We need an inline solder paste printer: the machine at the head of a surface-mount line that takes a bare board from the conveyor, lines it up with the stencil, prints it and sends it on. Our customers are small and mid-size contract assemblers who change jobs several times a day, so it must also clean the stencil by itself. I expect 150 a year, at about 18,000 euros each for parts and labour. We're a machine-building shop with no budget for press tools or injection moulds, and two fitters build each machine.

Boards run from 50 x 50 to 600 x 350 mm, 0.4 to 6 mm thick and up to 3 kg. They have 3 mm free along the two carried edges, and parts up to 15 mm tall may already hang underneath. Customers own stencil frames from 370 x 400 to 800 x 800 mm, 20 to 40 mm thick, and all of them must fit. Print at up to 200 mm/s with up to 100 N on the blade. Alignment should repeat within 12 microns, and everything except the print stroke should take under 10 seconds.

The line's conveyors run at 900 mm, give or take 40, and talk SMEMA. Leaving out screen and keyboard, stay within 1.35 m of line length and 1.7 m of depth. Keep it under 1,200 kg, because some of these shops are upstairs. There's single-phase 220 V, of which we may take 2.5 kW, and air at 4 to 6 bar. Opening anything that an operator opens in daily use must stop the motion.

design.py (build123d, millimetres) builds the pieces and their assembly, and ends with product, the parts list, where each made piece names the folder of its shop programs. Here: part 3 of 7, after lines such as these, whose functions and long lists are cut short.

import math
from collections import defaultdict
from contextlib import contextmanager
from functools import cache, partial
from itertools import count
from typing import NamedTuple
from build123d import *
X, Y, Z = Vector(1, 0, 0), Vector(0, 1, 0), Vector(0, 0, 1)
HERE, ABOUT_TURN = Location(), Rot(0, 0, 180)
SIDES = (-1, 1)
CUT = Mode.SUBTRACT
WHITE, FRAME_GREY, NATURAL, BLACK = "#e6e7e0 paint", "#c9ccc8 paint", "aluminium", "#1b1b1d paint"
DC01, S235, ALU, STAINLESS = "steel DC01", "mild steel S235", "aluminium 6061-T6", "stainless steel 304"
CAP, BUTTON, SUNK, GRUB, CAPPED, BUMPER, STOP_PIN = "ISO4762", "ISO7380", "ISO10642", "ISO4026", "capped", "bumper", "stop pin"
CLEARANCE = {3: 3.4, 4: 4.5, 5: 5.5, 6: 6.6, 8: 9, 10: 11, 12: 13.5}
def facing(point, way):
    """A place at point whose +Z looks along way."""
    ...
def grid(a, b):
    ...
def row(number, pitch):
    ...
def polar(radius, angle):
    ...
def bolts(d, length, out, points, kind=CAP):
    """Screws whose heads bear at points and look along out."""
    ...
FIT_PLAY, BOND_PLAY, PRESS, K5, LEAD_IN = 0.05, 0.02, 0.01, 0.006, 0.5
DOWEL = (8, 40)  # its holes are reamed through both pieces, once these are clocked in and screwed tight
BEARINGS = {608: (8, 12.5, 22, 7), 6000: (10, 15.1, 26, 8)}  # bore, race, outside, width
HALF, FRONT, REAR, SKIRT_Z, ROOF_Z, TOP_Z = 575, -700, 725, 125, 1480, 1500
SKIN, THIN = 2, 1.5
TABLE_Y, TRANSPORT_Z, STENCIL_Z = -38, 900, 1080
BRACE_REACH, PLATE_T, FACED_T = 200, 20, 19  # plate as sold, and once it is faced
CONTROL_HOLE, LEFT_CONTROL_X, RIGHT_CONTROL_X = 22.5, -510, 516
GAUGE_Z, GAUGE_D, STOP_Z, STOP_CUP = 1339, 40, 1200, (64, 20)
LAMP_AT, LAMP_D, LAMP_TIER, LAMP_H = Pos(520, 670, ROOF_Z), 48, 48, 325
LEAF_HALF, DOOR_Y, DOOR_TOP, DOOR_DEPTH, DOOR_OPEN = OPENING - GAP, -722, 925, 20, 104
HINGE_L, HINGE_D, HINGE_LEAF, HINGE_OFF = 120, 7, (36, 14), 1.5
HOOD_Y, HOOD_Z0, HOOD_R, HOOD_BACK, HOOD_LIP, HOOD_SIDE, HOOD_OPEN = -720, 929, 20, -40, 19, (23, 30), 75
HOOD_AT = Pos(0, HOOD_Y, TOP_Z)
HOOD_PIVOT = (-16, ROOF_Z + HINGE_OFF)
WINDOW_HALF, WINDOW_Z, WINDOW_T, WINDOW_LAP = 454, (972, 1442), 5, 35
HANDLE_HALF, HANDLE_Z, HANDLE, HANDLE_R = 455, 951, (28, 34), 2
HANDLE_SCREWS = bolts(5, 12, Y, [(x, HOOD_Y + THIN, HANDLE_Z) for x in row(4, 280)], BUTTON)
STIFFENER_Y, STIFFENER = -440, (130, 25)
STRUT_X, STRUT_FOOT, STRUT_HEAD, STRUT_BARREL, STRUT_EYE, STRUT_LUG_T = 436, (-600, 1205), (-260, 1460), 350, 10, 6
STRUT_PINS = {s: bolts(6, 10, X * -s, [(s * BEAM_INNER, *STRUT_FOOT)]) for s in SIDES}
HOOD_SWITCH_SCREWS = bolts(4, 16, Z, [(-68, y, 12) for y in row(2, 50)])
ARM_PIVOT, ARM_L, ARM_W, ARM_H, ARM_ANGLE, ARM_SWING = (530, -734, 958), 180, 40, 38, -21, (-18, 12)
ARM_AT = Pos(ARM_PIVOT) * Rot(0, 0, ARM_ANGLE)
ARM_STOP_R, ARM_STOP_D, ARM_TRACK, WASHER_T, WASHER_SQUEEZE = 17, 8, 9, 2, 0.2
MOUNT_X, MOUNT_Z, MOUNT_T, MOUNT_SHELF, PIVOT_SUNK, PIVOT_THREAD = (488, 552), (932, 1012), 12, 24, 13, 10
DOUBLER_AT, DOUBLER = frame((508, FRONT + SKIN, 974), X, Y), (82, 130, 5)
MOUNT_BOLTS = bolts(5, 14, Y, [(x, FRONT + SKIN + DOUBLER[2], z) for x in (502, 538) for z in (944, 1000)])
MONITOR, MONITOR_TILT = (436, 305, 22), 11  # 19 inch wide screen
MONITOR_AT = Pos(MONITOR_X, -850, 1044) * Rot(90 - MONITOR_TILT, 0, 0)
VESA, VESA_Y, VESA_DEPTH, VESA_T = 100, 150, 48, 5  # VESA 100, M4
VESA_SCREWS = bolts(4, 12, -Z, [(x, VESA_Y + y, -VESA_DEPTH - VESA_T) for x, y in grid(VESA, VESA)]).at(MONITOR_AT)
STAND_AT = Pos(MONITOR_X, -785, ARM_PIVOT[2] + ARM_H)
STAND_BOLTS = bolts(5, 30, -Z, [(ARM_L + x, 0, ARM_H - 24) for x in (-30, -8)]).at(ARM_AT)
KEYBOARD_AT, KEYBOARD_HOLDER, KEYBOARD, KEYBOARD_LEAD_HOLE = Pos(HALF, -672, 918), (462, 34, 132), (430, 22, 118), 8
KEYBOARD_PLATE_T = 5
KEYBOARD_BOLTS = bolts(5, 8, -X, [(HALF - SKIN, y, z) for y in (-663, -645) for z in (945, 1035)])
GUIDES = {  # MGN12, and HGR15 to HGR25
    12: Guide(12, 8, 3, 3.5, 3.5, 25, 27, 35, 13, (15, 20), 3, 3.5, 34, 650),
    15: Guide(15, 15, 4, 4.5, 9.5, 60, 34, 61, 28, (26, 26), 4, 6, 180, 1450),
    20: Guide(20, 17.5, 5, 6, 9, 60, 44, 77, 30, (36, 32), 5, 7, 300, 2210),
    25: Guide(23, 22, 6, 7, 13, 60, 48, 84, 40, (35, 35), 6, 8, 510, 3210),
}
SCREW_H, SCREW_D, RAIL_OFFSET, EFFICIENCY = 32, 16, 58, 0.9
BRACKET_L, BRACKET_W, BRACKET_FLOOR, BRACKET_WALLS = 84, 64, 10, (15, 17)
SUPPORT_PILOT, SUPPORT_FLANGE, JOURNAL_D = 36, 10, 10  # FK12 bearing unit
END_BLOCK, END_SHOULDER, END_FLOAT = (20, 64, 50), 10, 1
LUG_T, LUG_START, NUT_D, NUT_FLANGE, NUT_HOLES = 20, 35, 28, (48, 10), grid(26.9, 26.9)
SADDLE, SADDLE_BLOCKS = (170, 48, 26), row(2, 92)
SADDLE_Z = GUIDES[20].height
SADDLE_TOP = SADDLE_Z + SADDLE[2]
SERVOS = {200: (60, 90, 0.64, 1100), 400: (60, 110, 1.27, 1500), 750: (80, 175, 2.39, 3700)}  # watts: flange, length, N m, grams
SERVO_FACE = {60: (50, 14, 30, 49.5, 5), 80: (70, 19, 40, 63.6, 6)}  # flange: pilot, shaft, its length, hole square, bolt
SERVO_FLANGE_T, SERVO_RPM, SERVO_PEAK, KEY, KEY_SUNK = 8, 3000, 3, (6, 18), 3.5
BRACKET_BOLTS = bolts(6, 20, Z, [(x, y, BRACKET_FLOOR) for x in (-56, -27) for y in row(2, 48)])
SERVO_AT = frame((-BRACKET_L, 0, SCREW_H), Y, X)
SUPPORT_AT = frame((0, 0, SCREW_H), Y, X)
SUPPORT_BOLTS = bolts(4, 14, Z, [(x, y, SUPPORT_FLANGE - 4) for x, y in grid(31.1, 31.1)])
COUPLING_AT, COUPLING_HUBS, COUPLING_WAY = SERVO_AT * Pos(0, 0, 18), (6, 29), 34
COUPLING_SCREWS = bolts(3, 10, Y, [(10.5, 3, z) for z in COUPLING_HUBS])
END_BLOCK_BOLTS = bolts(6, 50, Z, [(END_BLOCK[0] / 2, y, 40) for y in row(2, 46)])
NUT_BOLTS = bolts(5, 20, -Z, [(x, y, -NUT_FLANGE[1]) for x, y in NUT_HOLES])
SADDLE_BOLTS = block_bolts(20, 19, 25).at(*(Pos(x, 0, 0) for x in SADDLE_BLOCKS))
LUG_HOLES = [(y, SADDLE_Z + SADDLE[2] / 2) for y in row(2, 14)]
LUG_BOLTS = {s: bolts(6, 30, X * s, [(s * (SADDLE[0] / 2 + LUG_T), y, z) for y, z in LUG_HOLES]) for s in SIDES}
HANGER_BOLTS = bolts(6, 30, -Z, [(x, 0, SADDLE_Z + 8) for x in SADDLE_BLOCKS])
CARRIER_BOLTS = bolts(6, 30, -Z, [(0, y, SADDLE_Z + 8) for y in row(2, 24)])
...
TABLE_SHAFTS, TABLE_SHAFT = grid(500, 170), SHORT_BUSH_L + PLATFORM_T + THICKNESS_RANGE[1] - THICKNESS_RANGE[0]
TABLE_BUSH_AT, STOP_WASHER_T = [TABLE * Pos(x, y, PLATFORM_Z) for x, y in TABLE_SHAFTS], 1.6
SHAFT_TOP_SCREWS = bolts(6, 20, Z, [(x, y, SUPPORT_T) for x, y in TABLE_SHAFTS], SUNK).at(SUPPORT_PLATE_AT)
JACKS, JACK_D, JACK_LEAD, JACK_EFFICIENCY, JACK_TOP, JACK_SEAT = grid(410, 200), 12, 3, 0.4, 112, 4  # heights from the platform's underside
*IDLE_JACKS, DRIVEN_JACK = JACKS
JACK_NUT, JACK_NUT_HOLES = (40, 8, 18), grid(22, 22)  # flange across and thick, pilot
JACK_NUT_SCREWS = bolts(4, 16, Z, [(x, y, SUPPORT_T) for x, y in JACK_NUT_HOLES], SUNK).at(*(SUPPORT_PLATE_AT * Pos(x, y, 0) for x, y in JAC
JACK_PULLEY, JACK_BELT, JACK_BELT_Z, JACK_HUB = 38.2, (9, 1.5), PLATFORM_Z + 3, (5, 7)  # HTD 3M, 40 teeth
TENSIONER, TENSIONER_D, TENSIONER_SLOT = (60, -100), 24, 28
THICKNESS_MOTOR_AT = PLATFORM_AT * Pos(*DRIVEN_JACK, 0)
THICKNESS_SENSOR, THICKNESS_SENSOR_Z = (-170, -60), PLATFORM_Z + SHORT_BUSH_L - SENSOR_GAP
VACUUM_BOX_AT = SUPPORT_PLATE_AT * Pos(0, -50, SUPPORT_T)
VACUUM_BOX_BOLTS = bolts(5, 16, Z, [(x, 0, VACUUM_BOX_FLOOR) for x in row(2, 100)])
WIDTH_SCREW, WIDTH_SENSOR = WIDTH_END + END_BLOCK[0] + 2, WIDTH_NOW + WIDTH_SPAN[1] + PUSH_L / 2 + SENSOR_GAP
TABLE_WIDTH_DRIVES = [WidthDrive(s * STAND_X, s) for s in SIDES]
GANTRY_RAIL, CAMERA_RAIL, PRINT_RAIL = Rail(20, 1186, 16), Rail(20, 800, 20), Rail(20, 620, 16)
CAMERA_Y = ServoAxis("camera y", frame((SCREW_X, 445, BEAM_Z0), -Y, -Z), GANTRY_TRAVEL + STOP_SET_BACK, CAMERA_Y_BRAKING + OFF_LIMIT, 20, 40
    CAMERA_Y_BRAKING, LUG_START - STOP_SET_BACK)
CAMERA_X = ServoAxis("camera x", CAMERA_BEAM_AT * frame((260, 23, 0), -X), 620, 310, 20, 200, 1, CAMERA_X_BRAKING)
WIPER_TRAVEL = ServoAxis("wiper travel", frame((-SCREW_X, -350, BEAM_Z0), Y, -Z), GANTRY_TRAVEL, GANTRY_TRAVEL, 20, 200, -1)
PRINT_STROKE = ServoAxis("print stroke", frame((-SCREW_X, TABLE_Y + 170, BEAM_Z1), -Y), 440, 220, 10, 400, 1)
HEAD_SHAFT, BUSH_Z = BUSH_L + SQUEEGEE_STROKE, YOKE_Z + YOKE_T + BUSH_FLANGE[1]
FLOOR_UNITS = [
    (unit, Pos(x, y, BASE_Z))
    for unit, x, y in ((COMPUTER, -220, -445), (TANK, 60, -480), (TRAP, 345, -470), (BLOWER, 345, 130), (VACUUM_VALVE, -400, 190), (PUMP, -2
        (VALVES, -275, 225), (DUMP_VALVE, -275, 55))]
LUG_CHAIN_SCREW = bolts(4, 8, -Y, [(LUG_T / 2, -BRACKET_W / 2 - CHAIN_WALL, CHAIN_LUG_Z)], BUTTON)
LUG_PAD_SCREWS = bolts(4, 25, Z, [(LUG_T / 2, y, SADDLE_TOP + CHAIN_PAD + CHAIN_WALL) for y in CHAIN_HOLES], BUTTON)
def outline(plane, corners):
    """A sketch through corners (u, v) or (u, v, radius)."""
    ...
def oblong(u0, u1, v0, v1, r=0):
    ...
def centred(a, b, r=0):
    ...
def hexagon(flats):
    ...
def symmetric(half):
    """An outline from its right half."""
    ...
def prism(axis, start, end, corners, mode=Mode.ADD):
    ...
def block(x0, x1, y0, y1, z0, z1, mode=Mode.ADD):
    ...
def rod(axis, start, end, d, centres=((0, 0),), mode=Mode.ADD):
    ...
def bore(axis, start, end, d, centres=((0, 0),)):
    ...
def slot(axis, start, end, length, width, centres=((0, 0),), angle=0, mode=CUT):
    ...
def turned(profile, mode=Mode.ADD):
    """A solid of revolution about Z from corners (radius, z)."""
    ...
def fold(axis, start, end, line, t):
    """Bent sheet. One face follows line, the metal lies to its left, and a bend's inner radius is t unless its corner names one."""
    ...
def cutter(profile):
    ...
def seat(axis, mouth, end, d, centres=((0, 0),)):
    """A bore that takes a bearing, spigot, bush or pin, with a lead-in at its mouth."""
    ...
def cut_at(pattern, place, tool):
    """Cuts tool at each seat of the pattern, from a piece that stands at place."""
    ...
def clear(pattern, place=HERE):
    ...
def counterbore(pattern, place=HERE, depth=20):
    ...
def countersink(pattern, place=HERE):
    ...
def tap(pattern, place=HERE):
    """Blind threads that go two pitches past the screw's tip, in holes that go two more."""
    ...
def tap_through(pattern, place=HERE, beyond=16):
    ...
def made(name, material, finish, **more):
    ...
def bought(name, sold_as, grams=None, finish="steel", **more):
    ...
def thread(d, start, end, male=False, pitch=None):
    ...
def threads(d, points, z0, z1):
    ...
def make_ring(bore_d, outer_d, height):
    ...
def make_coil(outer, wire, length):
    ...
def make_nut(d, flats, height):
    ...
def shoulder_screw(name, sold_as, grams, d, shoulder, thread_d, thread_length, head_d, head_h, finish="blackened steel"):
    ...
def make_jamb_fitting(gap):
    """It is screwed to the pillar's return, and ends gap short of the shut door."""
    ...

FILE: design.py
bought("Door switch", "inductive safety switch, two channels, range 8, 24 V", 50, "#e8b90f plastic")(partial(make_jamb_fitting, 3))


@made("Hood shell", DC01, WHITE)
def make_hood_shell():
    drop, back, lip_z = HOOD_Z0 - TOP_Z, HOOD_BACK - HOOD_Y, HOOD_PIVOT[1] + HINGE_OFF + THIN - TOP_Z
    with BuildPart() as piece:
        fold(X, -LEAF_HALF, LEAF_HALF, [(back + HOOD_LIP, lip_z), (back, lip_z), (back, 0), (0, 0, HOOD_R - THIN), (0, drop), (HOOD_SIDE[0], drop)], THIN)
        prism(Y, 0, THIN, oblong(WINDOW_LAP - WINDOW_HALF, WINDOW_HALF - WINDOW_LAP, WINDOW_Z[0] + WINDOW_LAP - TOP_Z, WINDOW_Z[1] - WINDOW_LAP - TOP_Z, 20), CUT)
        clear(HANDLE_SCREWS, HOOD_AT)
    return piece.part


@made("Hood cheek", DC01, WHITE)
def make_hood_cheek():
    drop, back, (deep, high) = HOOD_Z0 + THIN - TOP_Z, HOOD_BACK - HOOD_Y - THIN, HOOD_SIDE
    with BuildPart() as piece:
        prism(X, -THIN / 2, THIN / 2, [(THIN, drop, THIN), (deep, drop), (deep, -high, 10), (back - 15, -high), (back, -15), (back, -THIN, THIN),
            (THIN, -THIN, HOOD_R - THIN)])
    return piece.part


@made("Hood stiffener", DC01, WHITE)
def make_hood_stiffener():
    (width, depth), brim = STIFFENER, 18
    with BuildPart() as piece:
        fold(X, 10 - LEAF_HALF, LEAF_HALF - 10, symmetric([(width / 2 + brim, 0), (width / 2, 0), (width / 2, -depth)]), THIN)
        for x in row(5, 170):
            prism(Z, -depth - THIN, -depth, oblong(x - 60, x + 60, -35, 35, 15), CUT)
    return piece.part


@made("Strut lug", S235, WHITE)
def make_strut_lug():
    rise = TOP_Z - THIN - STRUT_HEAD[1]
    with BuildPart() as piece:
        prism(X, -STRUT_LUG_T / 2, STRUT_LUG_T / 2, symmetric([(10, -14, 8), (55, rise - 6), (55, rise)]))
        bore(X, -STRUT_LUG_T, STRUT_LUG_T, STRUT_PINS[1].d)
    return piece.part


@made("Window", "acrylic", "#060707 plastic")
def make_window():
    with BuildPart() as piece:
        prism(Y, -WINDOW_T, 0, oblong(-WINDOW_HALF, WINDOW_HALF, 0, WINDOW_Z[1] - WINDOW_Z[0], 2))
    return piece.part


@made("Handle", "aluminium 6063-T6", "#cf2530 paint")
def make_handle():
    reach, height = HANDLE
    with BuildPart() as piece:
        prism(X, -HANDLE_HALF, HANDLE_HALF, oblong(-reach, 0, -height / 2, height / 2, HANDLE_R))
        tap(HANDLE_SCREWS, Pos(0, HOOD_Y, HANDLE_Z))
    return piece.part


def strut_length(angle):
    """Between the eyes, with the hood open by angle."""
    y, z = STRUT_HEAD[0] - HOOD_PIVOT[0], STRUT_HEAD[1] - HOOD_PIVOT[1]
    c, s = polar(1, angle)
    return math.dist(STRUT_FOOT, (HOOD_PIVOT[0] + y * c + z * s, HOOD_PIVOT[1] - y * s + z * c))


@bought("Strut rod", "gas spring 200 N, stroke 290", 140, "chrome")
def make_strut_rod():
    with BuildPart() as piece:
        rod(X, -STRUT_EYE / 2, STRUT_EYE / 2, 16)
        rod(Z, 0, strut_length(0) - 50, 8)
        rod(Z, strut_length(0) - 60, strut_length(0) - 50, 15 - FIT_PLAY)
        bore(X, -STRUT_EYE, STRUT_EYE, 8)
    return piece.part


@bought("Strut barrel", "gas spring 200 N, stroke 290", 260, BLACK)
def make_strut_barrel():
    stroke = strut_length(HOOD_OPEN) - strut_length(0)
    with BuildPart() as piece:
        rod(X, -STRUT_EYE / 2, STRUT_EYE / 2, 16)
        rod(Z, -36, 0, 8)
        rod(Z, -STRUT_BARREL - 10, -36, 18)
        bore(Z, -60 - stroke, -44, 15)
        bore(Z, -STRUT_BARREL - 10, -44, 8 + FIT_PLAY)
        bore(X, -STRUT_EYE, STRUT_EYE, 8)
    return piece.part


shoulder_screw("Strut pin", "shoulder screw 8 x 12, M6", 10, 8, 12, 6, 10, 13, 5.5)


@bought("Hood switch", "inductive safety switch, two channels, range 8, 24 V", 60, "#e8b90f plastic")
def make_hood_switch():
    with BuildPart() as piece:
        prism(Z, 0, 12, centred(20, 66, 3))
        prism(Z, 12, 38, centred(20, 36, 3))
        clear(HOOD_SWITCH_SCREWS, Pos(-68, 0, 0))
    return piece.part


# ---------------------------------------------------------------- controls; each looks along +z, with its panel's face at z = 0


def panel_thread(d, length):
    return [thread(d, (0, 0, -1), (0, 0, -length), male=True, pitch=1)]


for d in (12, 22, GAUGE_D):
    bought(f"Panel nut M{d}", f"panel nut M{d} x 1", d // 4, "zinc steel", threads=[thread(d, (0, 0, 0), (0, 0, 5), pitch=1)])(partial(make_nut, d, d + 6, 5))


@bought("Gauge", "panel pressure gauge 40, 0 to 10 bar", 70, "#26272a plastic", threads=panel_thread(GAUGE_D, 14))
def make_gauge():
    with BuildPart() as piece:
        turned([(0, -1), (19, -1), (19, 2), (22.5, 2, 1), (22.5, 0), (GAUGE_D / 2, 0), (GAUGE_D / 2, -22), (5, -22), (5, -34), (0, -34)])
        rod(Z, -1, 1, 4)
        prism(Z, 0.4, 1, [(-2, 2), (-1.2, -1.2), (12, -11), (1.2, 1.2)])
    return piece.part


@bought("Gauge dial", "panel pressure gauge 40, 0 to 10 bar", 2, "white plastic")
def make_gauge_dial():
    with BuildPart() as piece:
        rod(Z, -1, 0, 38)
        bore(Z, -1, 0, 4)
        for angle in range(-45, 226, 27):
            slot(Z, -0.3, 0, 4, 0.8, [polar(15.5, angle)], angle)
    return piece.part


@bought("Stop button", "emergency stop button 22, two NC contacts, 24 V", 60, "#d32f35 plastic", threads=panel_thread(22, 14))
def make_stop_button():
    with BuildPart() as piece:
        turned([(0, 32), (18, 31, 3), (19, 17), (14, 15), (14, 1), (11, 1), (11, -16), (10, -16), (10, -42), (0, -42)])
    return piece.part


bought("Stop legend", "yellow legend disc 60 for a 22 mm hole", 3, "#e3b437 plastic")(partial(make_ring, CONTROL_HOLE, 60, 1))
bought("Button surround", "yellow legend ring 50 for a 22 mm hole", 3, "#e3b437 plastic")(partial(make_ring, CONTROL_HOLE, 50, 1))


@bought("Push button", "illuminated push button 22, 24 V", 40, "stainless steel", threads=panel_thread(22, 14))
def make_push_button():
    with BuildPart() as piece:
        turned([(0, 9), (11, 9), (11, 7), (12, 7), (12, 10), (15, 10, 1.5), (15, 1), (11, 1), (11, -16), (10, -16), (10, -40), (0, -40)])
    return piece.part


@bought("Wrist strap socket", "ESD socket with plug and 1 MOhm resistor, M12", 12, "black plastic", threads=panel_thread(12, 12))
def make_wrist_strap_socket():
    with BuildPart() as piece:
        turned([(0, 12), (5, 12), (6, 6), (13, 4, 2), (13, 0), (6, 0), (6, -14), (0, -14)])
    return piece.part


@bought("Isolator", "main switch, 2 poles, 250 V 25 A", 90, "#b3161f plastic", threads=panel_thread(22, 14))
def make_isolator():
    with BuildPart() as piece:
        turned([(0, 14), (22, 12, 4), (25, 4), (11, 4), (11, -16), (10, -16), (10, -50), (0, -50)])
        slot(Z, 10, 22, 44, 10, angle=90, mode=Mode.ADD)
    return piece.part


@bought("Isolator plate", "yellow front plate 62 for a main switch", 15, "#e3b437 plastic")
def make_isolator_plate():
    with BuildPart() as piece:
        prism(Z, 0, 4, centred(62, 64, 6))
        bore(Z, 0, 4, CONTROL_HOLE)
    return piece.part


LAMP = "signal tower 50, three tiers, 24 V 3 W"


@bought("Lamp stem", LAMP, 200, "#d5d6d2 plastic", threads=panel_thread(22, 14))
def make_lamp_stem():
    top = LAMP_H - 10 - 3 * LAMP_TIER
    with BuildPart() as piece:
        turned([(0, top), (LAMP_D / 2, top), (LAMP_D / 2, top - 45, 5), (10, top - 50), (10, 14), (28, 8, 2), (28, 0), (11, 0), (11, -16), (0, -16)])
    return piece.part


for tier, colour in (("green", "#12794a"), ("amber", "#e9a41c"), ("red", "#c81f27")):
    bought(f"Lamp {tier} tier", LAMP, 45, f"{colour} plastic")(partial(make_ring, LAMP_D - 8, LAMP_D, LAMP_TIER))


@bought("Lamp cap", LAMP, 10, "#2a1214 plastic")
def make_lamp_cap():
    with BuildPart() as piece:
        turned([(0, 0), (LAMP_D / 2, 0), (LAMP_D / 2, 10, 5), (0, 10)])
    return piece.part


# ---------------------------------------------------------------- monitor arm and keyboard


@made("Arm mount", ALU, WHITE)
def make_arm_mount():
    """Its origin is the arm's pivot, on the shelf."""
    here = Pos(ARM_PIVOT) * Pos(0, 0, -WASHER_T)
    x0, x1, back = MOUNT_X[0] - ARM_PIVOT[0], MOUNT_X[1] - ARM_PIVOT[0], FRONT - ARM_PIVOT[1]
    with BuildPart() as piece:
        block(x0, x1, back - MOUNT_T, back, MOUNT_Z[0] - here.position.Z, MOUNT_Z[1] - here.position.Z)
        block(x0, x1, -ARM_W / 2, back, -MOUNT_SHELF, 0)
        bore(Z, -MOUNT_SHELF, 0, PIVOT_THREAD)
        bore(Z, -PIVOT_SUNK, 0, 12)
        seat(Z, 0, -MOUNT_SHELF, ARM_STOP_D, [(-ARM_STOP_R, 0)])
        tap(MOUNT_BOLTS, here)
    return piece.part


@made("Mount doubler", S235, WHITE)
def make_mount_doubler():
    """Behind the pillar's skin; it spreads the arm's moment."""
    with BuildPart() as piece:
        prism(Z, 0, DOUBLER[2], centred(*DOUBLER[:2], 8))
        clear(MOUNT_BOLTS, DOUBLER_AT)
    return piece.part


@made("Monitor arm", ALU, WHITE)
def make_monitor_arm():
    spare = math.degrees((ARM_TRACK - ARM_STOP_D - 0.2) / 2 / ARM_STOP_R)
    start, end = (180 - ARM_ANGLE - swing - side * spare for side, swing in zip(SIDES, reversed(ARM_SWING)))
    with BuildPart() as piece:
        slot(Z, 0, ARM_H, ARM_L + ARM_W, ARM_W, [(ARM_L / 2, 0)], mode=Mode.ADD)
        slot(Z, 0, ARM_H - 12, ARM_L - 70, ARM_W - 12, [(ARM_L / 2 - 8, 0)])
        seat(Z, ARM_H, 0, 12)
        with BuildSketch():
            with BuildLine(mode=Mode.PRIVATE) as track:
                CenterArc((0, 0), ARM_STOP_R, start, end - start)
            SlotArc(track.edge(), ARM_TRACK)
        extrude(amount=6, mode=CUT)
        counterbore(STAND_BOLTS, ARM_AT)
    return piece.part


ARM_SHOULDER = PIVOT_SUNK + ARM_H + 2 * WASHER_T
shoulder_screw("Arm pivot", "shoulder screw 12 x 55, short thread M10 x 11", 75, 12, ARM_SHOULDER, PIVOT_THREAD, MOUNT_SHELF - PIVOT_SUNK, 22, 8, "zinc steel")
bought("Friction washer", "friction washer 12 x 22 x 2.2, rubber cork", 1, "#77736a plastic",
    material="rubber NBR")(partial(make_ring, 12.2, 22, WASHER_T + WASHER_SQUEEZE))


@bought("Arm stop pin", "ISO2338 8x20")
def make_arm_stop_pin():
    with BuildPart() as piece:
        rod(Z, 0, 20, ARM_STOP_D)
    return piece.part


@made("Monitor stand", S235, WHITE)
def make_monitor_stand():
    _, y, z = (STAND_AT.inverse() * MONITOR_AT * Pos(0, VESA_Y + VESA / 2 + 12, -VESA_DEPTH)).position
    heel = y - z * math.tan(math.radians(MONITOR_TILT))
    with BuildPart() as piece:
        fold(X, -VESA / 2 - 12, VESA / 2 + 12, [(y, z), (heel, 0), (20, 0)], VESA_T)
        clear(VESA_SCREWS, STAND_AT)
        tap_through(STAND_BOLTS, STAND_AT, 0)
    return piece.part


MONITOR_NAME = "19 inch monitor, 220 V 25 W, VESA 100"


@bought("Monitor", MONITOR_NAME, 2600, "#2d2e31 plastic", threads=threads(4, [(x, VESA_Y + y) for x, y in grid(VESA, VESA)], -VESA_DEPTH, 10 - VESA_DEPTH))
def make_monitor():
    width, height, rim = MONITOR
    with BuildPart() as piece:
        prism(Z, -rim, 0, oblong(-width / 2, width / 2, 0, height, 5))
        prism(Z, -VESA_DEPTH, -rim, oblong(30 - width / 2, width / 2 - 30, 45, height - 40, 20))
        block(18 - width / 2, width / 2 - 18, 28, height - 16, -5, 0, CUT)
        bore(Z, -VESA_DEPTH, 10 - VESA_DEPTH, 4, [(x, VESA_Y + y) for x, y in grid(VESA, VESA)])
    return piece.part


@bought("Monitor screen", MONITOR_NAME, 400, "#9db8e2 plastic")
def make_monitor_screen():
    width, height, _ = MONITOR
    with BuildPart() as piece:
        block(18 - width / 2, width / 2 - 18, 28, height - 16, -5, -3)
    return piece.part


@made("Keyboard holder", DC01, WHITE)
def make_keyboard_holder():
    """A pocket in which the keyboard stands."""
    length, depth, height = KEYBOARD_HOLDER
    with BuildPart() as piece:
        fold(X, KEYBOARD_PLATE_T, length, [(0, height), (0, 0, 8), (depth, 0), (depth, 14)], SKIN)  # a low rear lip, which clears the punch
        bore(Y, 0, SKIN, KEYBOARD_LEAD_HOLE, [(108, 108)])
    return piece.part


@made("Keyboard plate", S235, WHITE)
def make_keyboard_plate():
    """Welded to the holder's end, and screwed to the pillar from inside."""
    _, depth, height = KEYBOARD_HOLDER
    with BuildPart() as piece:
        prism(X, 0, KEYBOARD_PLATE_T, oblong(-2, depth + 2, -2, height, 2))
        tap_through(KEYBOARD_BOLTS, KEYBOARD_AT)
    return piece.part


@bought("Keyboard", "USB keyboard with touch pad, 5 V", 450, "#ecece8 plastic")
def make_keyboard():
    length, depth, height = KEYBOARD
    with BuildPart() as piece:
        prism(X, 0, length, oblong(0, depth - 4, 0, height, 8.5))
        for z in row(5, 18):
            block(12, length - 12, depth - 4, depth, height / 2 + z - 8, height / 2 + z + 8)
    return piece.part


# ---------------------------------------------------------------- guides, motors and ball screws


def rail_section(guide, play=0):
    w, h, waist = guide.rail_w / 2 + play, guide.rail_h, 0.1 * guide.rail_w
    return symmetric([(w, 0), (w, 0.4 * h - play), (w - waist, 0.5 * h - play), (w - waist, 0.65 * h - play), (w, 0.75 * h - play), (w, h + play)])


def make_rail(rail):
    guide = GUIDES[rail.size]
    with BuildPart() as piece:
        prism(X, -rail.length / 2, rail.length / 2, rail_section(guide))
        counterbore(rail.bolts)
        bore(Z, 0, guide.rail_grip, guide.rail_hole, [(spot.position.X, 0) for spot in rail.bolts.seats])
    return piece.part


def make_guide_block(size):
    guide = GUIDES[size]
    with BuildPart() as piece:
        prism(X, -guide.block_l / 2, guide.block_l / 2, oblong(-guide.block_w / 2, guide.block_w / 2, 0.25 * guide.rail_h, guide.height, 1))
        prism(X, -guide.block_l, guide.block_l, rail_section(guide, FIT_PLAY), CUT)
        bore(Z, guide.height - guide.thread_depth, guide.height, guide.block_bolt, grid(*guide.holes))
    return piece.part


for size, guide in GUIDES.items():
    tapped = threads(guide.block_bolt, grid(*guide.holes), guide.height, guide.height - guide.thread_depth)
    bought(f"Guide block {size}", f"linear ball guide size {size}", guide.block_grams, "steel", threads=tapped)(partial(make_guide_block, size))
for rail in (LIFT_RAIL, PUSH_RAIL, CROSS_RAIL, WIDTH_RAIL, GANTRY_RAIL, CAMERA_RAIL, PRINT_RAIL):
    bought(rail.name, f"linear ball guide size {rail.size}", GUIDES[rail.size].grams_per_m * rail.length // 1000)(partial(make_rail, rail))


def notched_square(size, notch):
    a, b = size / 2, size / 2 - notch
    return symmetric([(b, -a), (b, -b), (a, -b), (a, b), (b, b), (b, a)])


def make_servo(watts):
    """Its face is z = 0; the encoder, and the brake of the largest, lie at the far end."""
    flange, length, *_ = SERVOS[watts]
    pilot, shaft, *_ = SERVO_FACE[flange]
    with BuildPart() as piece:
        prism(Z, -SERVO_FLANGE_T, 0, centred(flange, flange, 4))
        prism(Z, 24 - length, -SERVO_FLANGE_T, notched_square(flange, flange / 5.5))
        rod(Z, -length, 24 - length, flange - 6)
        rod(Z, 0, 3, pilot - FIT_PLAY)
        bore(Z, -50, 3, shaft + FIT_PLAY)
        clear(servo_bolts(watts, SERVO_FLANGE_T))
    return piece.part


def make_plain_shaft(d, start, end):
    with BuildPart() as piece:
        rod(Z, start, end, d)
    return piece.part


def make_servo_shaft(watts):
    """The largest has a keyway."""
    _, d, length, *_ = SERVO_FACE[SERVOS[watts][0]]
    with BuildPart() as piece:
        rod(Z, -49.9, length, d)
        if watts == 750:
            keyway(d / 2 - KEY_SUNK, d, length - 6 - KEY[1], length - 6)
    return piece.part


def keyway(y0, y1, start, end):
    block(-KEY[0] / 2, KEY[0] / 2, y0, y1, start, end, CUT)


@bought("Parallel key", "parallel key DIN 6885 6 x 6 x 18", 5)
def make_parallel_key():
    with BuildPart() as piece:
        block(-KEY[0] / 2, KEY[0] / 2, -KEY_SUNK, KEY[0] - KEY_SUNK, 0, KEY[1])
    return piece.part


def rod_grams(d, length):
    return round(0.00617 * d**2 * length)


for watts, (flange, _, torque, grams) in SERVOS.items():
    sold_as = f"AC servo motor {watts} W, 220 V, {torque} N m, 17 bit absolute encoder" + (", 24 V spring brake" if watts == 750 else "")
    shaft_grams = rod_grams(SERVO_FACE[flange][1], 50 + SERVO_FACE[flange][2])
    bought(f"Servo {watts} W", sold_as, grams - shaft_grams, BLACK)(partial(make_servo, watts))
    bought(f"Servo {watts} W shaft", sold_as, shaft_grams)(partial(make_servo_shaft, watts))


def make_stepper():
    rotor_d, rear, front = STEPPER_ROTOR
    with BuildPart() as piece:
        prism(Z, -5, 0, centred(STEPPER, STEPPER, 4))
        prism(Z, -STEPPER_L, -5, notched_square(STEPPER, 9.5))
        rod(Z, 0, 1.6, STEPPER_PILOT - FIT_PLAY)
        bore(Z, -45, 1.6, STEPPER_SCREW_D + FIT_PLAY)
        bore(Z, rear - FIT_PLAY, front + FIT_PLAY, rotor_d + 0.4)
        clear(STEPPER_BOLTS)
    return piece.part


def make_stepper_screw(length, journal):
    rotor_d, rear, front = STEPPER_ROTOR
    with BuildPart() as piece:
        rod(Z, rear, front, rotor_d)
        rod(Z, -44.9, length - journal, STEPPER_SCREW_D)
        rod(Z, 0, length, JOURNAL_D + PRESS)
    return piece.part


def make_ball_nut(screw_d, body_d, length, flange, flats, pattern):
    """The flange bears on z = 0, and the body points to +z."""
    flange_d, flange_t = flange
    with BuildPart() as piece:
        rod(Z, -flange_t, 0, flange_d)
        block(-flange_d, flange_d, -flats / 2, flats / 2, -flange_t, 0, Mode.INTERSECT)
        rod(Z, 0, length - flange_t, body_d - FIT_PLAY)
        bore(Z, -flange_t, length, screw_d + FIT_PLAY)
        clear(pattern)
    return piece.part


BALL_SCREW_STEPPER = "ball screw stepper NEMA 23, 1 N m, 48 V 3 A, screw 12 x 4"
bought("Stepper", BALL_SCREW_STEPPER, 570, BLACK)(make_stepper)
bought("Stepper nut", BALL_SCREW_STEPPER, 120)(partial(make_ball_nut, STEPPER_SCREW_D, SMALL_NUT_D, 35, SMALL_NUT_FLANGE, 30, SMALL_NUT_BOLTS))
for length in (PUSH_SCREW, WIDTH_SCREW):
    bought(f"Stepper screw {length}", BALL_SCREW_STEPPER, 110 + rod_grams(STEPPER_SCREW_D, 45 + length))(partial(make_stepper_screw, length,
        12 * (length == WIDTH_SCREW)))


def make_ball_screw(length):
    """Coupling end, fixed journal, track, floating journal; z = 0 is the bracket's face."""
    with BuildPart() as piece:
        rod(Z, -45, length + END_BLOCK[0] + 2, JOURNAL_D)
        rod(Z, length, length + END_BLOCK[0], JOURNAL_D + PRESS)
        rod(Z, -25, SUPPORT_FLANGE, 12)
        rod(Z, SUPPORT_FLANGE, length + END_SHOULDER, SCREW_D)
    return piece.part


for axis in (CAMERA_Y, CAMERA_X, WIPER_TRAVEL, PRINT_STROKE):
    sold_as = f"ground ball screw 16 x {axis.lead}, class C5"
    bought(f"Ball screw {axis.length} lead {axis.lead}", sold_as, round(1.5 * axis.length) + 50)(partial(make_ball_screw, axis.length))
    bought(f"Ball nut lead {axis.lead}", sold_as, 200)(partial(make_ball_nut, SCREW_D, NUT_D, 42, NUT_FLANGE, 40, NUT_BOLTS))


def make_bearing_unit(square, flange_t, pilot, pilot_l, sleeve_d, pattern):
    with BuildPart() as piece:
        prism(Z, 0, flange_t, centred(square, square, 5))
        rod(Z, -pilot_l, 0, pilot - FIT_PLAY)
        bore(Z, -pilot_l, flange_t, sleeve_d + FIT_PLAY)
        bore(Z, flange_t - 3, flange_t, sleeve_d + 4)
        counterbore(pattern)
    return piece.part


def make_bearing_sleeve(bore_d, sleeve_d, start, end, nut_h):
    """The inner rings with their spacers, and the lock nut that clamps them on the screw."""
    with BuildPart() as piece:
        rod(Z, start, end, sleeve_d)
        rod(Z, end - 2.9, end, sleeve_d + 3)
        rod(Z, start - nut_h, start - 0.1, sleeve_d + 3)
        rod(Z, start - 1, start, sleeve_d)
        bore(Z, start - nut_h, end, bore_d)
    return piece.part


FK12 = "bearing unit FK12, two angular contact ball bearings 7001 and lock nut"
bought("Fixed bearing", FK12, 200, "blackened steel")(partial(make_bearing_unit, 44, SUPPORT_FLANGE, SUPPORT_PILOT, BRACKET_WALLS[1], 18, SUPPORT_BOLTS))
bought("Fixed bearing sleeve", FK12, 50)(partial(make_bearing_sleeve, 12, 18, -BRACKET_WALLS[1], SUPPORT_FLANGE, 8))


@bought("Coupling", "clamping jaw coupling 30 x 35, bores 14 and 10", 45, NATURAL, threads=[thread(3, (10.5, -0.5, z), (10.5, -9, z)) for z in COUPLING_HUBS])
def make_coupling():
    with BuildPart() as piece:
        turned([(7, 0), (15, 0), (15, 12), (14, 12), (14, 23), (15, 23), (15, 35), (JOURNAL_D / 2, 35), (JOURNAL_D / 2, 14), (7, 14)])
        block(0, 15, -0.5, 0.5, 0, 35, CUT)
        bore(Y, -15, 0, 3, [(10.5, z) for z in COUPLING_HUBS])
        counterbore(COUPLING_SCREWS._replace(length=3))
    return piece.part


@made("Motor bracket", ALU, "black anodised aluminium")
def make_motor_bracket():
    motor_wall, bearing_wall, top = BRACKET_WALLS[0] - BRACKET_L, -BRACKET_WALLS[1], 2 * SCREW_H
    with BuildPart() as piece:
        prism(Y, -BRACKET_W / 2, BRACKET_W / 2, [
            (-BRACKET_L, 0), (0, 0), (0, top), (bearing_wall, top), (bearing_wall, BRACKET_FLOOR), (motor_wall, BRACKET_FLOOR), (motor_wall, top), (-BRACKET_L, top)])
        seat(X, -BRACKET_L, 4 - BRACKET_L, SERVO_FACE[60][0], [(0, SCREW_H)])
        bore(X, -BRACKET_L, motor_wall, COUPLING_WAY, [(0, SCREW_H)])
        seat(X, 0, bearing_wall, SUPPORT_PILOT, [(0, SCREW_H)])
        tap(servo_bolts(400, 16).at(SERVO_AT))
        tap(SUPPORT_BOLTS.at(SUPPORT_AT))
        clear(BRACKET_BOLTS)
    return piece.part


@made("End block", ALU, "black anodised aluminium")
def make_end_block():
    length, width, height = END_BLOCK
    with BuildPart() as piece:
        block(0, length, -width / 2, width / 2, 0, height)
        bore(X, 0, length, 22, [(0, SCREW_H)])
        seat(X, length, END_SHOULDER - END_FLOAT, BEARINGS[6000][2] + 0.02, [(0, SCREW_H)])
        bore(X, 0, length, SENSOR_D, [(0, END_SENSOR_Z)])
        counterbore(END_BLOCK_BOLTS)
    return piece.part


@made("Saddle", ALU, NATURAL)
def make_saddle():
    length, width, _ = SADDLE
    with BuildPart() as piece:
        block(-length / 2, length / 2, -width / 2, width / 2, SADDLE_Z, SADDLE_TOP)
        for pattern in (SADDLE_BOLTS, HANGER_BOLTS, CARRIER_BOLTS):
            counterbore(pattern)
        for end in SIDES:
            tap(LUG_BOLTS[end])
    return piece.part

@made("Nut lug", ALU, NATURAL)
def make_nut_lug():
    rail_side, far = RAIL_OFFSET - GUIDES[20].block_w / 2 - 4, RAIL_OFFSET + SADDLE[1] / 2
    with BuildPart() as piece:
        prism(X, 0, LUG_T, [(-BRACKET_W / 2, 6, 2), (rail_side, 6, 2), (rail_side, SADDLE_Z + 1, 6), (far, SADDLE_Z + 1, 2), (far, SADDLE_TOP, 2),
            (-BRACKET_W / 2, SADDLE_TOP, 2)])
        seat(X, 0, LUG_T, NUT_D, [(0, SCREW_H)])
        tap_through(NUT_BOLTS.at(SUPPORT_AT))
        bore(X, 0, LUG_T, CLEARANCE[6], [(RAIL_OFFSET + y, z) for y, z in LUG_HOLES])
        tap(LUG_CHAIN_SCREW)
        tap(LUG_PAD_SCREWS)
    return piece.part


@made("Stepper plate", ALU, "black anodised aluminium")
def make_stepper_plate():
    top, ear = SCREW_H + 30, 10
    with BuildPart() as piece:
        prism(X, 0, STEPPER_PLATE_T, [(-60, 0), (46, 0), (46, ear), (30, ear, 4.5), (30, top, 3), (-44, top, 3), (-44, ear, 4.5), (-60, ear)])
        seat(X, 0, STEPPER_PLATE_T, STEPPER_PILOT, [(0, SCREW_H)])
        seat(X, STEPPER_PLATE_T, 0, STEPPER_PILOT, [(0, SCREW_H)])
        bore(X, 0, STEPPER_PLATE_T, SENSOR_D, [HOME_SENSOR])
        tap_through(STEPPER_BOLTS.at(STEPPER_AT))
        clear(STEPPER_PLATE_BOLTS)
    return piece.part


def push_block(reach):
    """It sits on the guide block and holds the nut; reach is how far it runs to -y."""
    guide = GUIDES[15]
    step = guide.block_w / 2 - PUSH_OFFSET + 1
    prism(X, -PUSH_L / 2, PUSH_L / 2, [(26, 8), (26, PUSH_TOP), (-reach, PUSH_TOP), (-reach, guide.height), (step, guide.height), (step, 8)])
    seat(X, -PUSH_L / 2, PUSH_L / 2, SMALL_NUT_D, [(0, SCREW_H)])
    tap(SMALL_NUT_BOLTS.at(PUSH_NUT_AT))
    counterbore(PUSH_BOLTS)


@made("Push block", ALU, NATURAL)
def make_push_block():
    with BuildPart() as piece:
        push_block(PUSH_OFFSET + 20)
        tap(bolts(8, 14, Z, [(0, -PUSH_OFFSET, PUSH_TOP)]))
    return piece.part


for name, kind in (("Proximity sensor", "range 6 on all metals"), ("Stencil sensor", "flush, range 2 on all metals")):  # the sensing face is at z = 0
    barrel = [thread(SENSOR_D, (0, 0, 0), (0, 0, -SENSOR_L), male=True, pitch=1)]
    bought(name, f"inductive sensor M8 x 1 x 40, {kind}, 24 V", 15, "chrome", threads=barrel)(partial(make_plain_shaft, SENSOR_D, -SENSOR_L, 0))
bought("Sensor nut", "thin lock nut M8 x 1", 3, "zinc steel", threads=[thread(SENSOR_D, (0, 0, 0), (0, 0, SENSOR_NUT[1]), pitch=1)])(partial(make_nut, SENSOR_D,
    *SENSOR_NUT))


@bought("Limit switch", "flat inductive limit switch, range 3 on all metals, normally closed, 24 V", 8, "#e8b90f plastic")
def make_limit_switch():
    with BuildPart() as piece:
        prism(Z, 0, LIMIT_SWITCH[2], centred(*LIMIT_SWITCH[:2], 1))
        countersink(LIMIT_SCREWS)
    return piece.part


def lock_sensor(point, outward, place, body):
    """The lock nut of a sensor, on the face at point."""
    fit("Sensor nut", place * facing(point, outward), body, way(place, outward), 30)


def make_ball_bush(length):
    """The flange bears on z = 0, and the body points to +z."""
    square, t = BUSH_FLANGE
    with BuildPart() as piece:
        prism(Z, -t, 0, centred(square, square, 3))
        rod(Z, 0, length - t, BUSH_D - FIT_PLAY)
        bore(Z, -t, length, BUSH_SHAFT + FIT_PLAY)
        cut_at(BUSH_BOLTS, HERE, cutter([(0, 5), (3.75, 5), (3.75, 0), (2.25, 0), (2.25, -3), (0, -3)]))
    return piece.part


bought("Ball bush", "flanged linear ball bush LMK12L", 100)(partial(make_ball_bush, BUSH_L))
bought("Short ball bush", "flanged linear ball bush LMK12", 66)(partial(make_ball_bush, SHORT_BUSH_L))


def make_guide_shaft(length):
    with BuildPart() as piece:
        rod(Z, 0, length, BUSH_SHAFT)
        bore(Z, 0, 16, 6)
        bore(Z, length - 16, length, 6)
    return piece.part


for length in (TABLE_SHAFT, HEAD_SHAFT):
    ends = threads(6, [(0, 0)], 0, 16) + threads(6, [(0, 0)], length, length - 16)
    bought(f"Guide shaft {length}", f"hardened shaft 12 x {length}, ends tapped M6", round(0.85 * length), "chrome", threads=ends)(partial(make_guide_shaft, length))


# ---------------------------------------------------------------- lift


@made("Base plate", S235, FRAME_GREY)
def make_base_plate():
    """It is ground flat, and stands on jack screws."""
    half = MOTOR_WINDOW / 2
    with BuildPart() as piece:
        prism(Z, 0, FACED_T, oblong(-BASE_HALF, BASE_HALF, *BASE_Y, 20))
        bore(Z, 0, FACED_T, LIFT_PILOT + 3, [(0, TABLE_Y)])
        prism(Z, 0, FACED_T, oblong(LIFT_CENTRES - half + MOTOR_SLIDE[0], LIFT_CENTRES + half, TABLE_Y - half, TABLE_Y + half, 10), CUT)
        bore(Z, 0, FACED_T, STOP_ROD[0], [tuple(STOP_ROD_AT.position)[:2]])
        bore(Z, 0, FACED_T, JACK_SCREWS.d, [tuple(spot.position)[:2] for spot in JACK_SCREWS.seats])
        seat(Z, 0, FACED_T, DOWEL[0], [(x, COLUMN_AT.position.Y + y) for x, y in COLUMN_DOWELS])
        clear(BASE_PLATE_BOLTS, BASE_AT)
        clear(COLUMN_BOLTS, BASE_AT)
        clear(LIFT_SPACER_BOLTS.at(LIFT_BEARING_AT), BASE_AT)
        for pattern in (MOTOR_PLATE_BOLTS, BELT_GUARD_SCREWS.at(BELT_GUARD_AT), *(unit.bolts.at(place) for unit, place in FLOOR_UNITS)):
            tap_through(pattern, BASE_AT, FACED_T)
    return piece.part


def drafted(x0, x1, z0, z1, start, end, taper):
    """A rounded block from y = start to y = end, with the mould's draft."""
    plane = Plane((0, start, 0), x_dir=X * math.copysign(1, start - end), z_dir=Y * math.copysign(1, end - start))
    extrude(outline(plane, oblong(*sorted(x * plane.x_dir.X for x in (x0, x1)), z0, z1, CAST_FILLET + 2)), amount=abs(end - start), taper=taper)


def angle_casting(half, low, high, reach, middle, sides, slope):
    """A wall on y = 0 with flanges and two ribs toward -y: a block with three pockets, cut back to slope (y, z).

    middle and sides are the heights between which the pockets lie. The mould parts at the floor of the relief between the back's two pads.
    """
    inner, outer, (relief, depth) = RIB_X - RIB_T / 2, RIB_X + RIB_T / 2, RELIEF
    with BuildPart() as pockets:
        for x0, x1, (z0, z1) in ((-half - 50, -outer, sides), (-inner, inner, middle), (outer, half + 50, sides)):
            drafted(x0, x1, z0, z1, -CAST_WALL, -reach - 1, -DRAFT)
        fillet(pockets.edges().group_by(Axis.Y)[-1], CAST_FILLET)
    with BuildPart() as hollow:
        drafted(-relief / 2, relief / 2, low + 55, high - 45, -depth, STOCK + 1, -10)
        fillet(hollow.edges().group_by(Axis.Y)[0], CAST_FILLET / 2)
    with BuildPart() as casting:
        drafted(-half, half, low, high, -depth, -reach, DRAFT)
        drafted(-half, half, low, high, -depth, STOCK, DRAFT)
        add([pockets.part, hollow.part], mode=CUT)
        prism(X, -half - 1, half + 1, slope, Mode.INTERSECT)
    return casting.part


def column_casting():
    """As it comes from the sand, seen from behind: stock lies on the rail face and under the foot."""
    pockets = (COLUMN_FOOT, COLUMN_H + 50)
    slope = [(10, -20), (-COLUMN_DEPTH, -20), (-COLUMN_DEPTH, COLUMN_FOOT + 20), (-CAST_WALL - 14, COLUMN_H + 5), (10, COLUMN_H + 5)]
    return angle_casting(COLUMN_HALF, -STOCK, COLUMN_H, COLUMN_DEPTH, pockets, pockets, slope)


@made("Lift column", "cast iron", FRAME_GREY)
def make_lift_column():
    """The fixed lift frame. It is modelled from behind, like its pattern."""
    here = COLUMN_AT * ABOUT_TURN
    with BuildPart() as piece:
        add(column_casting())
        block(-COLUMN_HALF, COLUMN_HALF, -COLUMN_DEPTH, 0, 0, COLUMN_H, Mode.INTERSECT)
        bore(Y, -CAST_WALL, 0, FIXTURE_HOLE, COLUMN_FIXTURE)
        tap_through(COLUMN_BOLTS, here)
        tap_through(LIFT_RAIL.bolts.at(*LIFT_RAIL_AT), here)
        tap(LIMIT_SCREWS.at(*LIFT_LIMITS), here)
        seat(Z, 0, COLUMN_FOOT + 5, DOWEL[0], [(x, -y) for x, y in COLUMN_DOWELS])
    return piece.part


def knee_casting():
    """As it comes from the sand: stock lies on its back, on the top and under the nut's shelf."""
    height = KNEE_Z[1] - KNEE_Z[0]
    slope = [(10, -20), (-SHELF_REACH, -20), (-SHELF_REACH, 90), (-KNEE_REACH, height - KNEE_TOP - 20), (-KNEE_REACH, height + 20), (10, height + 20)]
    return angle_casting(KNEE_HALF, -STOCK, height + STOCK, KNEE_REACH, (SHELF_T, height - KNEE_TOP), (-50, height - KNEE_TOP), slope)


@made("Lift knee", "cast iron", FRAME_GREY)
def make_lift_knee():
    """The moving lift frame."""
    height = KNEE_Z[1] - KNEE_Z[0]
    with BuildPart() as piece:
        add(knee_casting())
        block(-KNEE_HALF, KNEE_HALF, -KNEE_REACH, 0, 0, height, Mode.INTERSECT)
        bore(Y, -CAST_WALL, 0, FIXTURE_HOLE, KNEE_FIXTURE)
        seat(Z, 0, SHELF_T + 5, LIFT_NUT_D, [(0, TABLE_Y - KNEE_AT.position.Y)])
        bore(Z, 0, SHELF_T + 5, STOP_ROD_HOLE, [(0, STOP_ROD_AT.position.Y - KNEE_AT.position.Y)])
        seat(Z, height, height - KNEE_TOP - 5, DOWEL[0], [(x, y + TABLE_Y - KNEE_AT.position.Y) for x, y in STAGE_DOWELS])
        clear(KNEE_BOLTS, KNEE_AT)
        cut_at(KNEE_BOLTS, KNEE_AT, cutter(oblong(0, SPOT_FACE / 2, 0, CAST_WALL - KNEE_SEAT)))
        tap(LIFT_NUT_BOLTS.at(LIFT_NUT_AT), KNEE_AT)
        tap_through(STAGE_BOLTS, KNEE_AT, 20)
    return piece.part


@made("Lift bearing plate", S235, "blackened steel")
def make_lift_bearing_plate():
    length, width, t = LIFT_SPACER
    with BuildPart() as piece:
        prism(Z, -t, 0, centred(length, width, 6))
        seat(Z, 0, -t, LIFT_PILOT)
        tap_through(LIFT_BEARING_BOLTS)
        tap_through(LIFT_SPACER_BOLTS)
    return piece.part


@made("Belt guard", DC01, FRAME_GREY)
def make_belt_guard():
    """A tray that shuts the lift's belt in from below."""
    (length, width, depth), bend = BELT_GUARD, 2 * SKIN
    with BuildPart() as piece:
        fold(X, -length / 2, length / 2, symmetric([(width / 2 + BELT_GUARD_BRIM, 0), (width / 2, 0), (width / 2, -depth)]), SKIN)
        fold(Y, bend - width / 2, width / 2 - bend, symmetric([(length / 2 + SKIN, -bend), (length / 2 + SKIN, -depth)]), SKIN)
        clear(BELT_GUARD_SCREWS)
    return piece.part


@made("Lift motor plate", S235, "blackened steel")
def make_lift_motor_plate():
    """Its slots let the belt be tightened."""
    width, length, t = MOTOR_PLATE
    with BuildPart() as piece:
        prism(Z, 0, t, centred(width, length, 8))
        seat(Z, 0, t, SERVO_FACE[80][0])
        slot(Z, 0, t, MOTOR_SLIDE[1] - MOTOR_SLIDE[0] + CLEARANCE[8], CLEARANCE[8], [(x - sum(MOTOR_SLIDE) / 2, y) for x, y in MOTOR_PLATE_HOLES])
        tap_through(servo_bolts(750, 16))
    return piece.part


FK20, LIFT_BALL_SCREW = "bearing unit FK20, two angular contact ball bearings 7204 and lock nut", "ground ball screw 25 x 5, class C5"
bought("Lift bearing", FK20, 950, "blackened steel")(partial(make_bearing_unit, 68, LIFT_FLANGE, LIFT_PILOT, 30, 28, LIFT_BEARING_BOLTS))
bought("Lift bearing sleeve", FK20, 200)(partial(make_bearing_sleeve, 20, 28, -30, LIFT_FLANGE, 11))
bought("Lift nut", LIFT_BALL_SCREW, 420)(partial(make_ball_nut, LIFT_SCREW_D, LIFT_NUT_D, 51, LIFT_NUT_FLANGE, 48, LIFT_NUT_BOLTS))


@bought("Lift screw", LIFT_BALL_SCREW, 1250)
def make_lift_screw():
    with BuildPart() as piece:
        rod(Z, -72, -41, LIFT_SHAFTS[0])
        keyway(LIFT_SHAFTS[0] / 2 - KEY_SUNK, LIFT_SCREW_D, -66, KEY[1] - 66)
        rod(Z, -41, LIFT_FLANGE, 20)
        rod(Z, LIFT_FLANGE, 290, LIFT_SCREW_D)
    return piece.part


bought("Stop rod", "threaded rod M{} x {}, class 8.8".format(*STOP_ROD), 730, "zinc steel",
    threads=[thread(STOP_ROD[0], (0, 0, 0), (0, 0, STOP_ROD[1]), male=True)])(partial(make_plain_shaft, STOP_ROD[0], 0, STOP_ROD[1]))
bought("Stop nut", "ISO4032 M20")(partial(make_nut, *BIG_NUT))
bought("Lift buffer", "urethane buffer 40 x 20 with a threaded insert M20", 45, "#d9822b plastic",
    threads=threads(STOP_ROD[0], [(0, 0)], 0, BUFFER_Z[1] - BUFFER_Z[0]))(partial(make_ring, STOP_ROD[0], BUFFER_D, BUFFER_Z[1] - BUFFER_Z[0]))


def hub_screw(bore_d, belt_w, hub):
    """The set screw in a timing pulley's hub; it is as long as the hub's wall is thick."""
    wall, height = hub
    return bolts(wall - 1, wall, -Y, [(0, -bore_d / 2 - wall, belt_w + 2 + height / 2)], GRUB)


def make_timing_pulley(d, bore_d, belt_w, hub, keyed):
    """z = 0 is the belt's lower edge. The hub stands above the flanges, with its set screw opposite the keyway."""
    w, r, rim, boss, top = belt_w + 0.5, d / 2, d / 2 + 4, bore_d / 2 + hub[0], belt_w + 2 + hub[1]
    with BuildPart() as piece:
        turned([(bore_d / 2, -2), (rim, -2), (rim, -0.5), (r, -0.5), (r, w), (rim, w), (rim, w + 1.5), (boss, w + 1.5), (boss, top), (bore_d / 2, top)])
        if keyed:
            keyway(0, bore_d / 2 + KEY[0] - KEY_SUNK + 0.2, -2, top)
        tap_through(hub_screw(bore_d, belt_w, hub), beyond=2)
    return piece.part


def timing_pulley(name, sold_as, grams, d, bore_d, belt_w, hub, keyed=True):
    pattern = hub_screw(bore_d, belt_w, hub)
    mouth = pattern.seats[0].position
    bought(name, sold_as, grams, NATURAL, threads=[thread(pattern.d, mouth, mouth + Y * pattern.length)])(partial(make_timing_pulley, d, bore_d, belt_w, hub, keyed))


for name, teeth, d, bore_d, grams in zip(("Screw pulley", "Motor pulley"), (48, 24), LIFT_PULLEYS, LIFT_SHAFTS, (240, 55)):
    timing_pulley(name, f"timing pulley HTD 5M, {teeth} teeth, with hub, keyed bore {bore_d}", grams, d, bore_d, LIFT_BELT[0], PULLEY_HUB)


def make_belt(wheels, width, t):
    """Round wheels (x, y, d), taken anticlockwise. One that runs on the belt's back has a negative d."""
    with BuildPart() as piece:
        for grow, mode in ((t, Mode.ADD), (0, CUT)):
            circles, runs = [(Vector(x, y), d / 2 + grow - t * (d < 0)) for x, y, d in wheels], []
            for (a, ra), (b, rb) in zip(circles, circles[1:] + circles[:1]):
                outward = (b - a).normalized().rotate(Axis.Z, -math.degrees(math.acos((ra - rb) / (b - a).length)))
                runs.append((a + outward * ra, b + outward * rb))
            with BuildSketch():
                with BuildLine():
                    for (start, end), (next_start, _) in zip(runs, runs[1:] + runs[:1]):
                        Line(start, end)
                        TangentArc(end, next_start, tangent=(end - start).normalized())
                make_face()
            extrude(amount=width, dir=Z, mode=mode)
    return piece.part


bought("Lift belt", "timing belt HTD 640-5M-15", 45, "black rubber",
    material="rubber CR")(partial(make_belt, [(0, 0, LIFT_PULLEYS[0]), (LIFT_CENTRES, 0, LIFT_PULLEYS[1])], *LIFT_BELT))


# ---------------------------------------------------------------- alignment stage


@made("Stage plate", S235, "blackened steel")
def make_stage_plate():
    (length, width), (notch_x, notch_y) = STAGE, STAGE_NOTCH
    with BuildPart() as piece:
        prism(Z, 0, STAGE_T, symmetric([(length / 2, -width / 2, 20), (length / 2, width / 2, 20), (notch_x, width / 2, 10), (notch_x, notch_y, 10)]))
        countersink(STAGE_BOLTS, STAGE_AT)
        bore(Z, 0, STAGE_T, 10, BALL_UNITS)
        seat(Z, STAGE_T, 0, DOWEL[0], STAGE_DOWELS)
        tap_through(STANDING_POSTS, STAGE_AT)
        for place, stroke in ((X_DRIVE_AT[0], PUSH_STROKE), (X_DRIVE_AT[1], PUSH_STROKE), (Y_DRIVE_AT, 2 * TABLE_SHIFT)):
            for pattern in (STEPPER_PLATE_BOLTS, PUSH_RAIL.bolts.at(PUSH_GUIDE_AT * Pos(PUSH_MIDDLE, 0, 0)),
                push_stops(PUSH_MIDDLE - stroke / 2, PUSH_MIDDLE + stroke / 2)):
                tap_through(pattern.at(place), STAGE_AT)
    return piece.part


@made("Cross block", ALU, NATURAL)
def make_cross_block():
    """The Y drive's push block; the cross slide lies on it."""
    with BuildPart() as piece:
        push_block(CROSS_OFFSET + CROSS_RAIL.length / 2 + 2)
        tap(CROSS_RAIL.bolts.at(CROSS_AT))
        tap(CROSS_STOPS)
    return piece.part


@made("Table pivot", "steel C45", "blackened steel")
def make_table_pivot():
    """It slips into its bearing. Its shoulder stays clear, so that the ball units carry the platform's weight."""
    (d, t), shoulder = PIVOT_FLANGE, PIVOT_FLANGE[1] + PIVOT_SHOULDER
    r, top = (BEARINGS[6000][0] - BOND_PLAY) / 2, shoulder + PIVOT_GAP + BEARINGS[6000][3] + 1
    with BuildPart() as piece:
        turned([(0, 0), (d / 2, 0), (d / 2, t), (7, t), (7, shoulder), (r, shoulder), (r, top - 0.8), (r - 0.8, top), (0, top)])
        countersink(PIVOT_SCREWS)
    return piece.part


@bought("Ball unit", "ball transfer unit 19, 750 N, on a post with stud M10", 330, threads=[thread(10, (0, 0, 0), (0, 0, -12), male=True)])
def make_ball_unit():
    with BuildPart() as piece:
        rod(Z, -12, 0, 10)
        prism(Z, 0, 14, hexagon(27))
        turned([(0, 14), (15, 14), (15, BALL_UNIT_H - 12), (10, BALL_UNIT_H - 7), (0, BALL_UNIT_H - 7)])
        with Locations((0, 0, BALL_UNIT_H - BALL_D / 2)):
            Sphere(BALL_D / 2)
    return piece.part


@made("Ball pad", "tool steel O1", "steel")
def make_ball_pad():
    with BuildPart() as piece:
        prism(Z, -PAD_T, 0, centred(PAD, PAD, 4))
        countersink(PAD_SCREWS)
    return piece.part


@bought("Cam follower", "cam follower with short stud M8, roller 19", 30, threads=[thread(8, (0, 0, 0), (0, 0, -14), male=True)])
def make_cam_follower():
    with BuildPart() as piece:
        rod(Z, -14, 0, 8)
        rod(Z, 0, 1, 13)
        rod(Z, 1, 12, ROLLER_D)
        prism(Z, 8, 12, hexagon(4), CUT)
    return piece.part


@made("Roller bar", "tool steel O1", "steel")
def make_roller_bar():
    """Its bevels lead the roller in as the platform is lowered."""
    (width, length, height), (bevel, angle) = ROLLER_BAR, ROLLER_LEAD_IN
    with BuildPart() as piece:
        prism(Y, -length / 2, length / 2, symmetric([(width / 2 - bevel, -height), (width / 2, bevel * math.tan(math.radians(angle)) - height), (width / 2, 0)]))
        countersink(ROLLER_BAR_BOLTS)
    return piece.part


def make_spring_post(height, toward):
    """Its flat eye looks along x, toward the spring, whose hook passes through it."""
    (d, stud, *_), (reach, thick, high, hole) = SPRING_POST, SPRING_EYE
    level = height - SPRING_OVER
    with BuildPart() as piece:
        rod(Z, -8, 0, stud)
        prism(Z, 0, 6, hexagon(8))
        rod(Z, 6, height, d)
        prism(Y, -thick / 2, thick / 2, [(0, level - high / 2), (toward * reach, level - high / 2, 2), (toward * reach, level + high / 2, 2), (0, level + high / 2)])
        bore(Y, -d, d, hole, [(toward * hole, level)])
    return piece.part


for name, height, toward in zip(("Standing spring post", "Hanging spring post"), SPRING_POST[2:], (1, -1)):
    stud = [thread(SPRING_POST[1], (0, 0, 0), (0, 0, -8), male=True)]
    bought(name, f"spring post with eye M5 x {height}", 10, threads=stud)(partial(make_spring_post, height, toward))


@made("Preload spring", "spring steel", "blackened steel")
def make_preload_spring():
    return make_coil(*PRELOAD_SPRING)


@made("Platform", ALU, "black anodised aluminium")
def make_platform():
    through = partial(tap_through, place=PLATFORM_AT, beyond=PLATFORM_T)
    with BuildPart() as piece:
        prism(Z, 0, PLATFORM_T, centred(*PLATFORM, 20))
        bore(Z, 0, PLATFORM_T, 22, [(0, 0), *IDLE_JACKS])
        seat(Z, PLATFORM_T, PIVOT_BEARING_Z - PLATFORM_AT.position.Z, BEARINGS[6000][2] - PRESS)
        seat(Z, PLATFORM_T, JACK_SEAT, BEARINGS[6000][2] - PRESS, IDLE_JACKS)
        seat(Z, 0, PLATFORM_T, STEPPER_PILOT, [DRIVEN_JACK])
        slot(Z, 0, PLATFORM_T, TENSIONER_SLOT, CLEARANCE[8], [TENSIONER], 90)
        bore(Z, 0, PLATFORM_T, BUSH_SHAFT + 2, TABLE_SHAFTS)
        bore(Z, 0, PLATFORM_T, SENSOR_D, [THICKNESS_SENSOR])
        for y in row(2, 400):
            prism(Z, 0, PLATFORM_T, oblong(-200, 200, y - 60, y + 60, 20), CUT)
        through(PAD_SCREWS.at(*PAD_AT))
        through(ROLLER_BAR_BOLTS.at(*ROLLER_BAR_AT))
        through(HANGING_POSTS)
        through(STEPPER_BOLTS.at(THICKNESS_MOTOR_AT))
        through(STANDING_BUSH_BOLTS.at(*TABLE_BUSH_AT))
        for unit in TABLE_WIDTH_DRIVES:
            for pattern in unit.seats:
                through(pattern)
    return piece.part

@made("Support plate", S235, "nickel")
def make_support_plate():
    with BuildPart() as piece:
        prism(Z, 0, SUPPORT_T, centred(*SUPPORT, 10))
        bore(Z, 0, SUPPORT_T, JACK_NUT[2] + 0.5, JACKS)
        bore(Z, 0, SUPPORT_T, PIVOT_WAY)
        countersink(SHAFT_TOP_SCREWS, SUPPORT_PLATE_AT)
        countersink(JACK_NUT_SCREWS, SUPPORT_PLATE_AT)
        tap_through(VACUUM_BOX_BOLTS.at(VACUUM_BOX_AT), SUPPORT_PLATE_AT)
    return piece.part


def make_jack_screw():
    with BuildPart() as piece:
        rod(Z, JACK_SEAT, JACK_TOP, JOURNAL_D + PRESS)
        rod(Z, JACK_SEAT + BEARINGS[6000][3], JACK_TOP, JACK_D)
    return piece.part


def make_jack_nut():
    """Its flange bears on z = 0 from below."""
    flange_d, flange_t, pilot = JACK_NUT
    with BuildPart() as piece:
        rod(Z, -flange_t, 0, flange_d)
        rod(Z, 0, SUPPORT_T, pilot)
        bore(Z, -flange_t, SUPPORT_T, JACK_D + FIT_PLAY)
        bore(Z, -flange_t, 0, JACK_NUT_SCREWS.d, JACK_NUT_HOLES)
    return piece.part


LEAD_SCREW_STEPPER, LEAD_SCREW = "lead screw stepper NEMA 23, 1 N m, 48 V 3 A, screw Tr12 x 3, bronze nut", "lead screw Tr12 x 3 with journal 10, bronze nut"
bought("Table stepper", LEAD_SCREW_STEPPER, 570, BLACK)(make_stepper)
bought("Table stepper screw", LEAD_SCREW_STEPPER, 110 + rod_grams(JACK_D, 45 + JACK_TOP))(partial(make_stepper_screw, JACK_TOP, 0))
bought("Lead screw", LEAD_SCREW, rod_grams(JACK_D, JACK_TOP))(make_jack_screw)
for name, sold_as in (("Table stepper nut", LEAD_SCREW_STEPPER), ("Lead screw nut", LEAD_SCREW)):
    bought(name, sold_as, 85, "brass", threads=threads(JACK_NUT_SCREWS.d, JACK_NUT_HOLES, 0, -JACK_NUT[1]))(make_jack_nut)
timing_pulley("Table pulley", "timing pulley HTD 3M, 40 teeth, with hub, bore 12", 45, JACK_PULLEY, JACK_D, JACK_BELT[0], JACK_HUB, keyed=False)
JACK_WHEELS = [(*JACKS[0], JACK_PULLEY), (*TENSIONER, -TENSIONER_D), *((*JACKS[k], JACK_PULLEY) for k in (2, 3, 1))]
bought("Table belt", "timing belt HTD 1344-3M-9", 30, "black rubber", material="rubber CR")(partial(make_belt, JACK_WHEELS, *JACK_BELT))
TENSION_IDLER = "belt idler 24 with ball bearings and stud M8"


@bought("Tension roller", TENSION_IDLER, 25)
def make_tension_roller():
    with BuildPart() as piece:
        rod(Z, 2 + FIT_PLAY, 13 - FIT_PLAY, TENSIONER_D)
        bore(Z, 0, 13, 10 + FIT_PLAY)
    return piece.part


@bought("Tension stud", TENSION_IDLER, 25, threads=[thread(8, (0, 0, -10), (0, 0, -30), male=True)])
def make_tension_stud():
    with BuildPart() as piece:
        turned([(0, -30), (4, -30), (4, 0), (9, 0), (9, 2), (5, 2), (5, 13), (7, 13), (7, 17), (0, 17)])
        prism(Z, 13, 17, hexagon(5), CUT)
    return piece.part


bought("Tension washer", "ISO7089 M8")(partial(make_ring, 8.4, 16, STOP_WASHER_T))
bought("Tension nut", "ISO4032 M8")(partial(make_nut, 8, 13, 6.8))
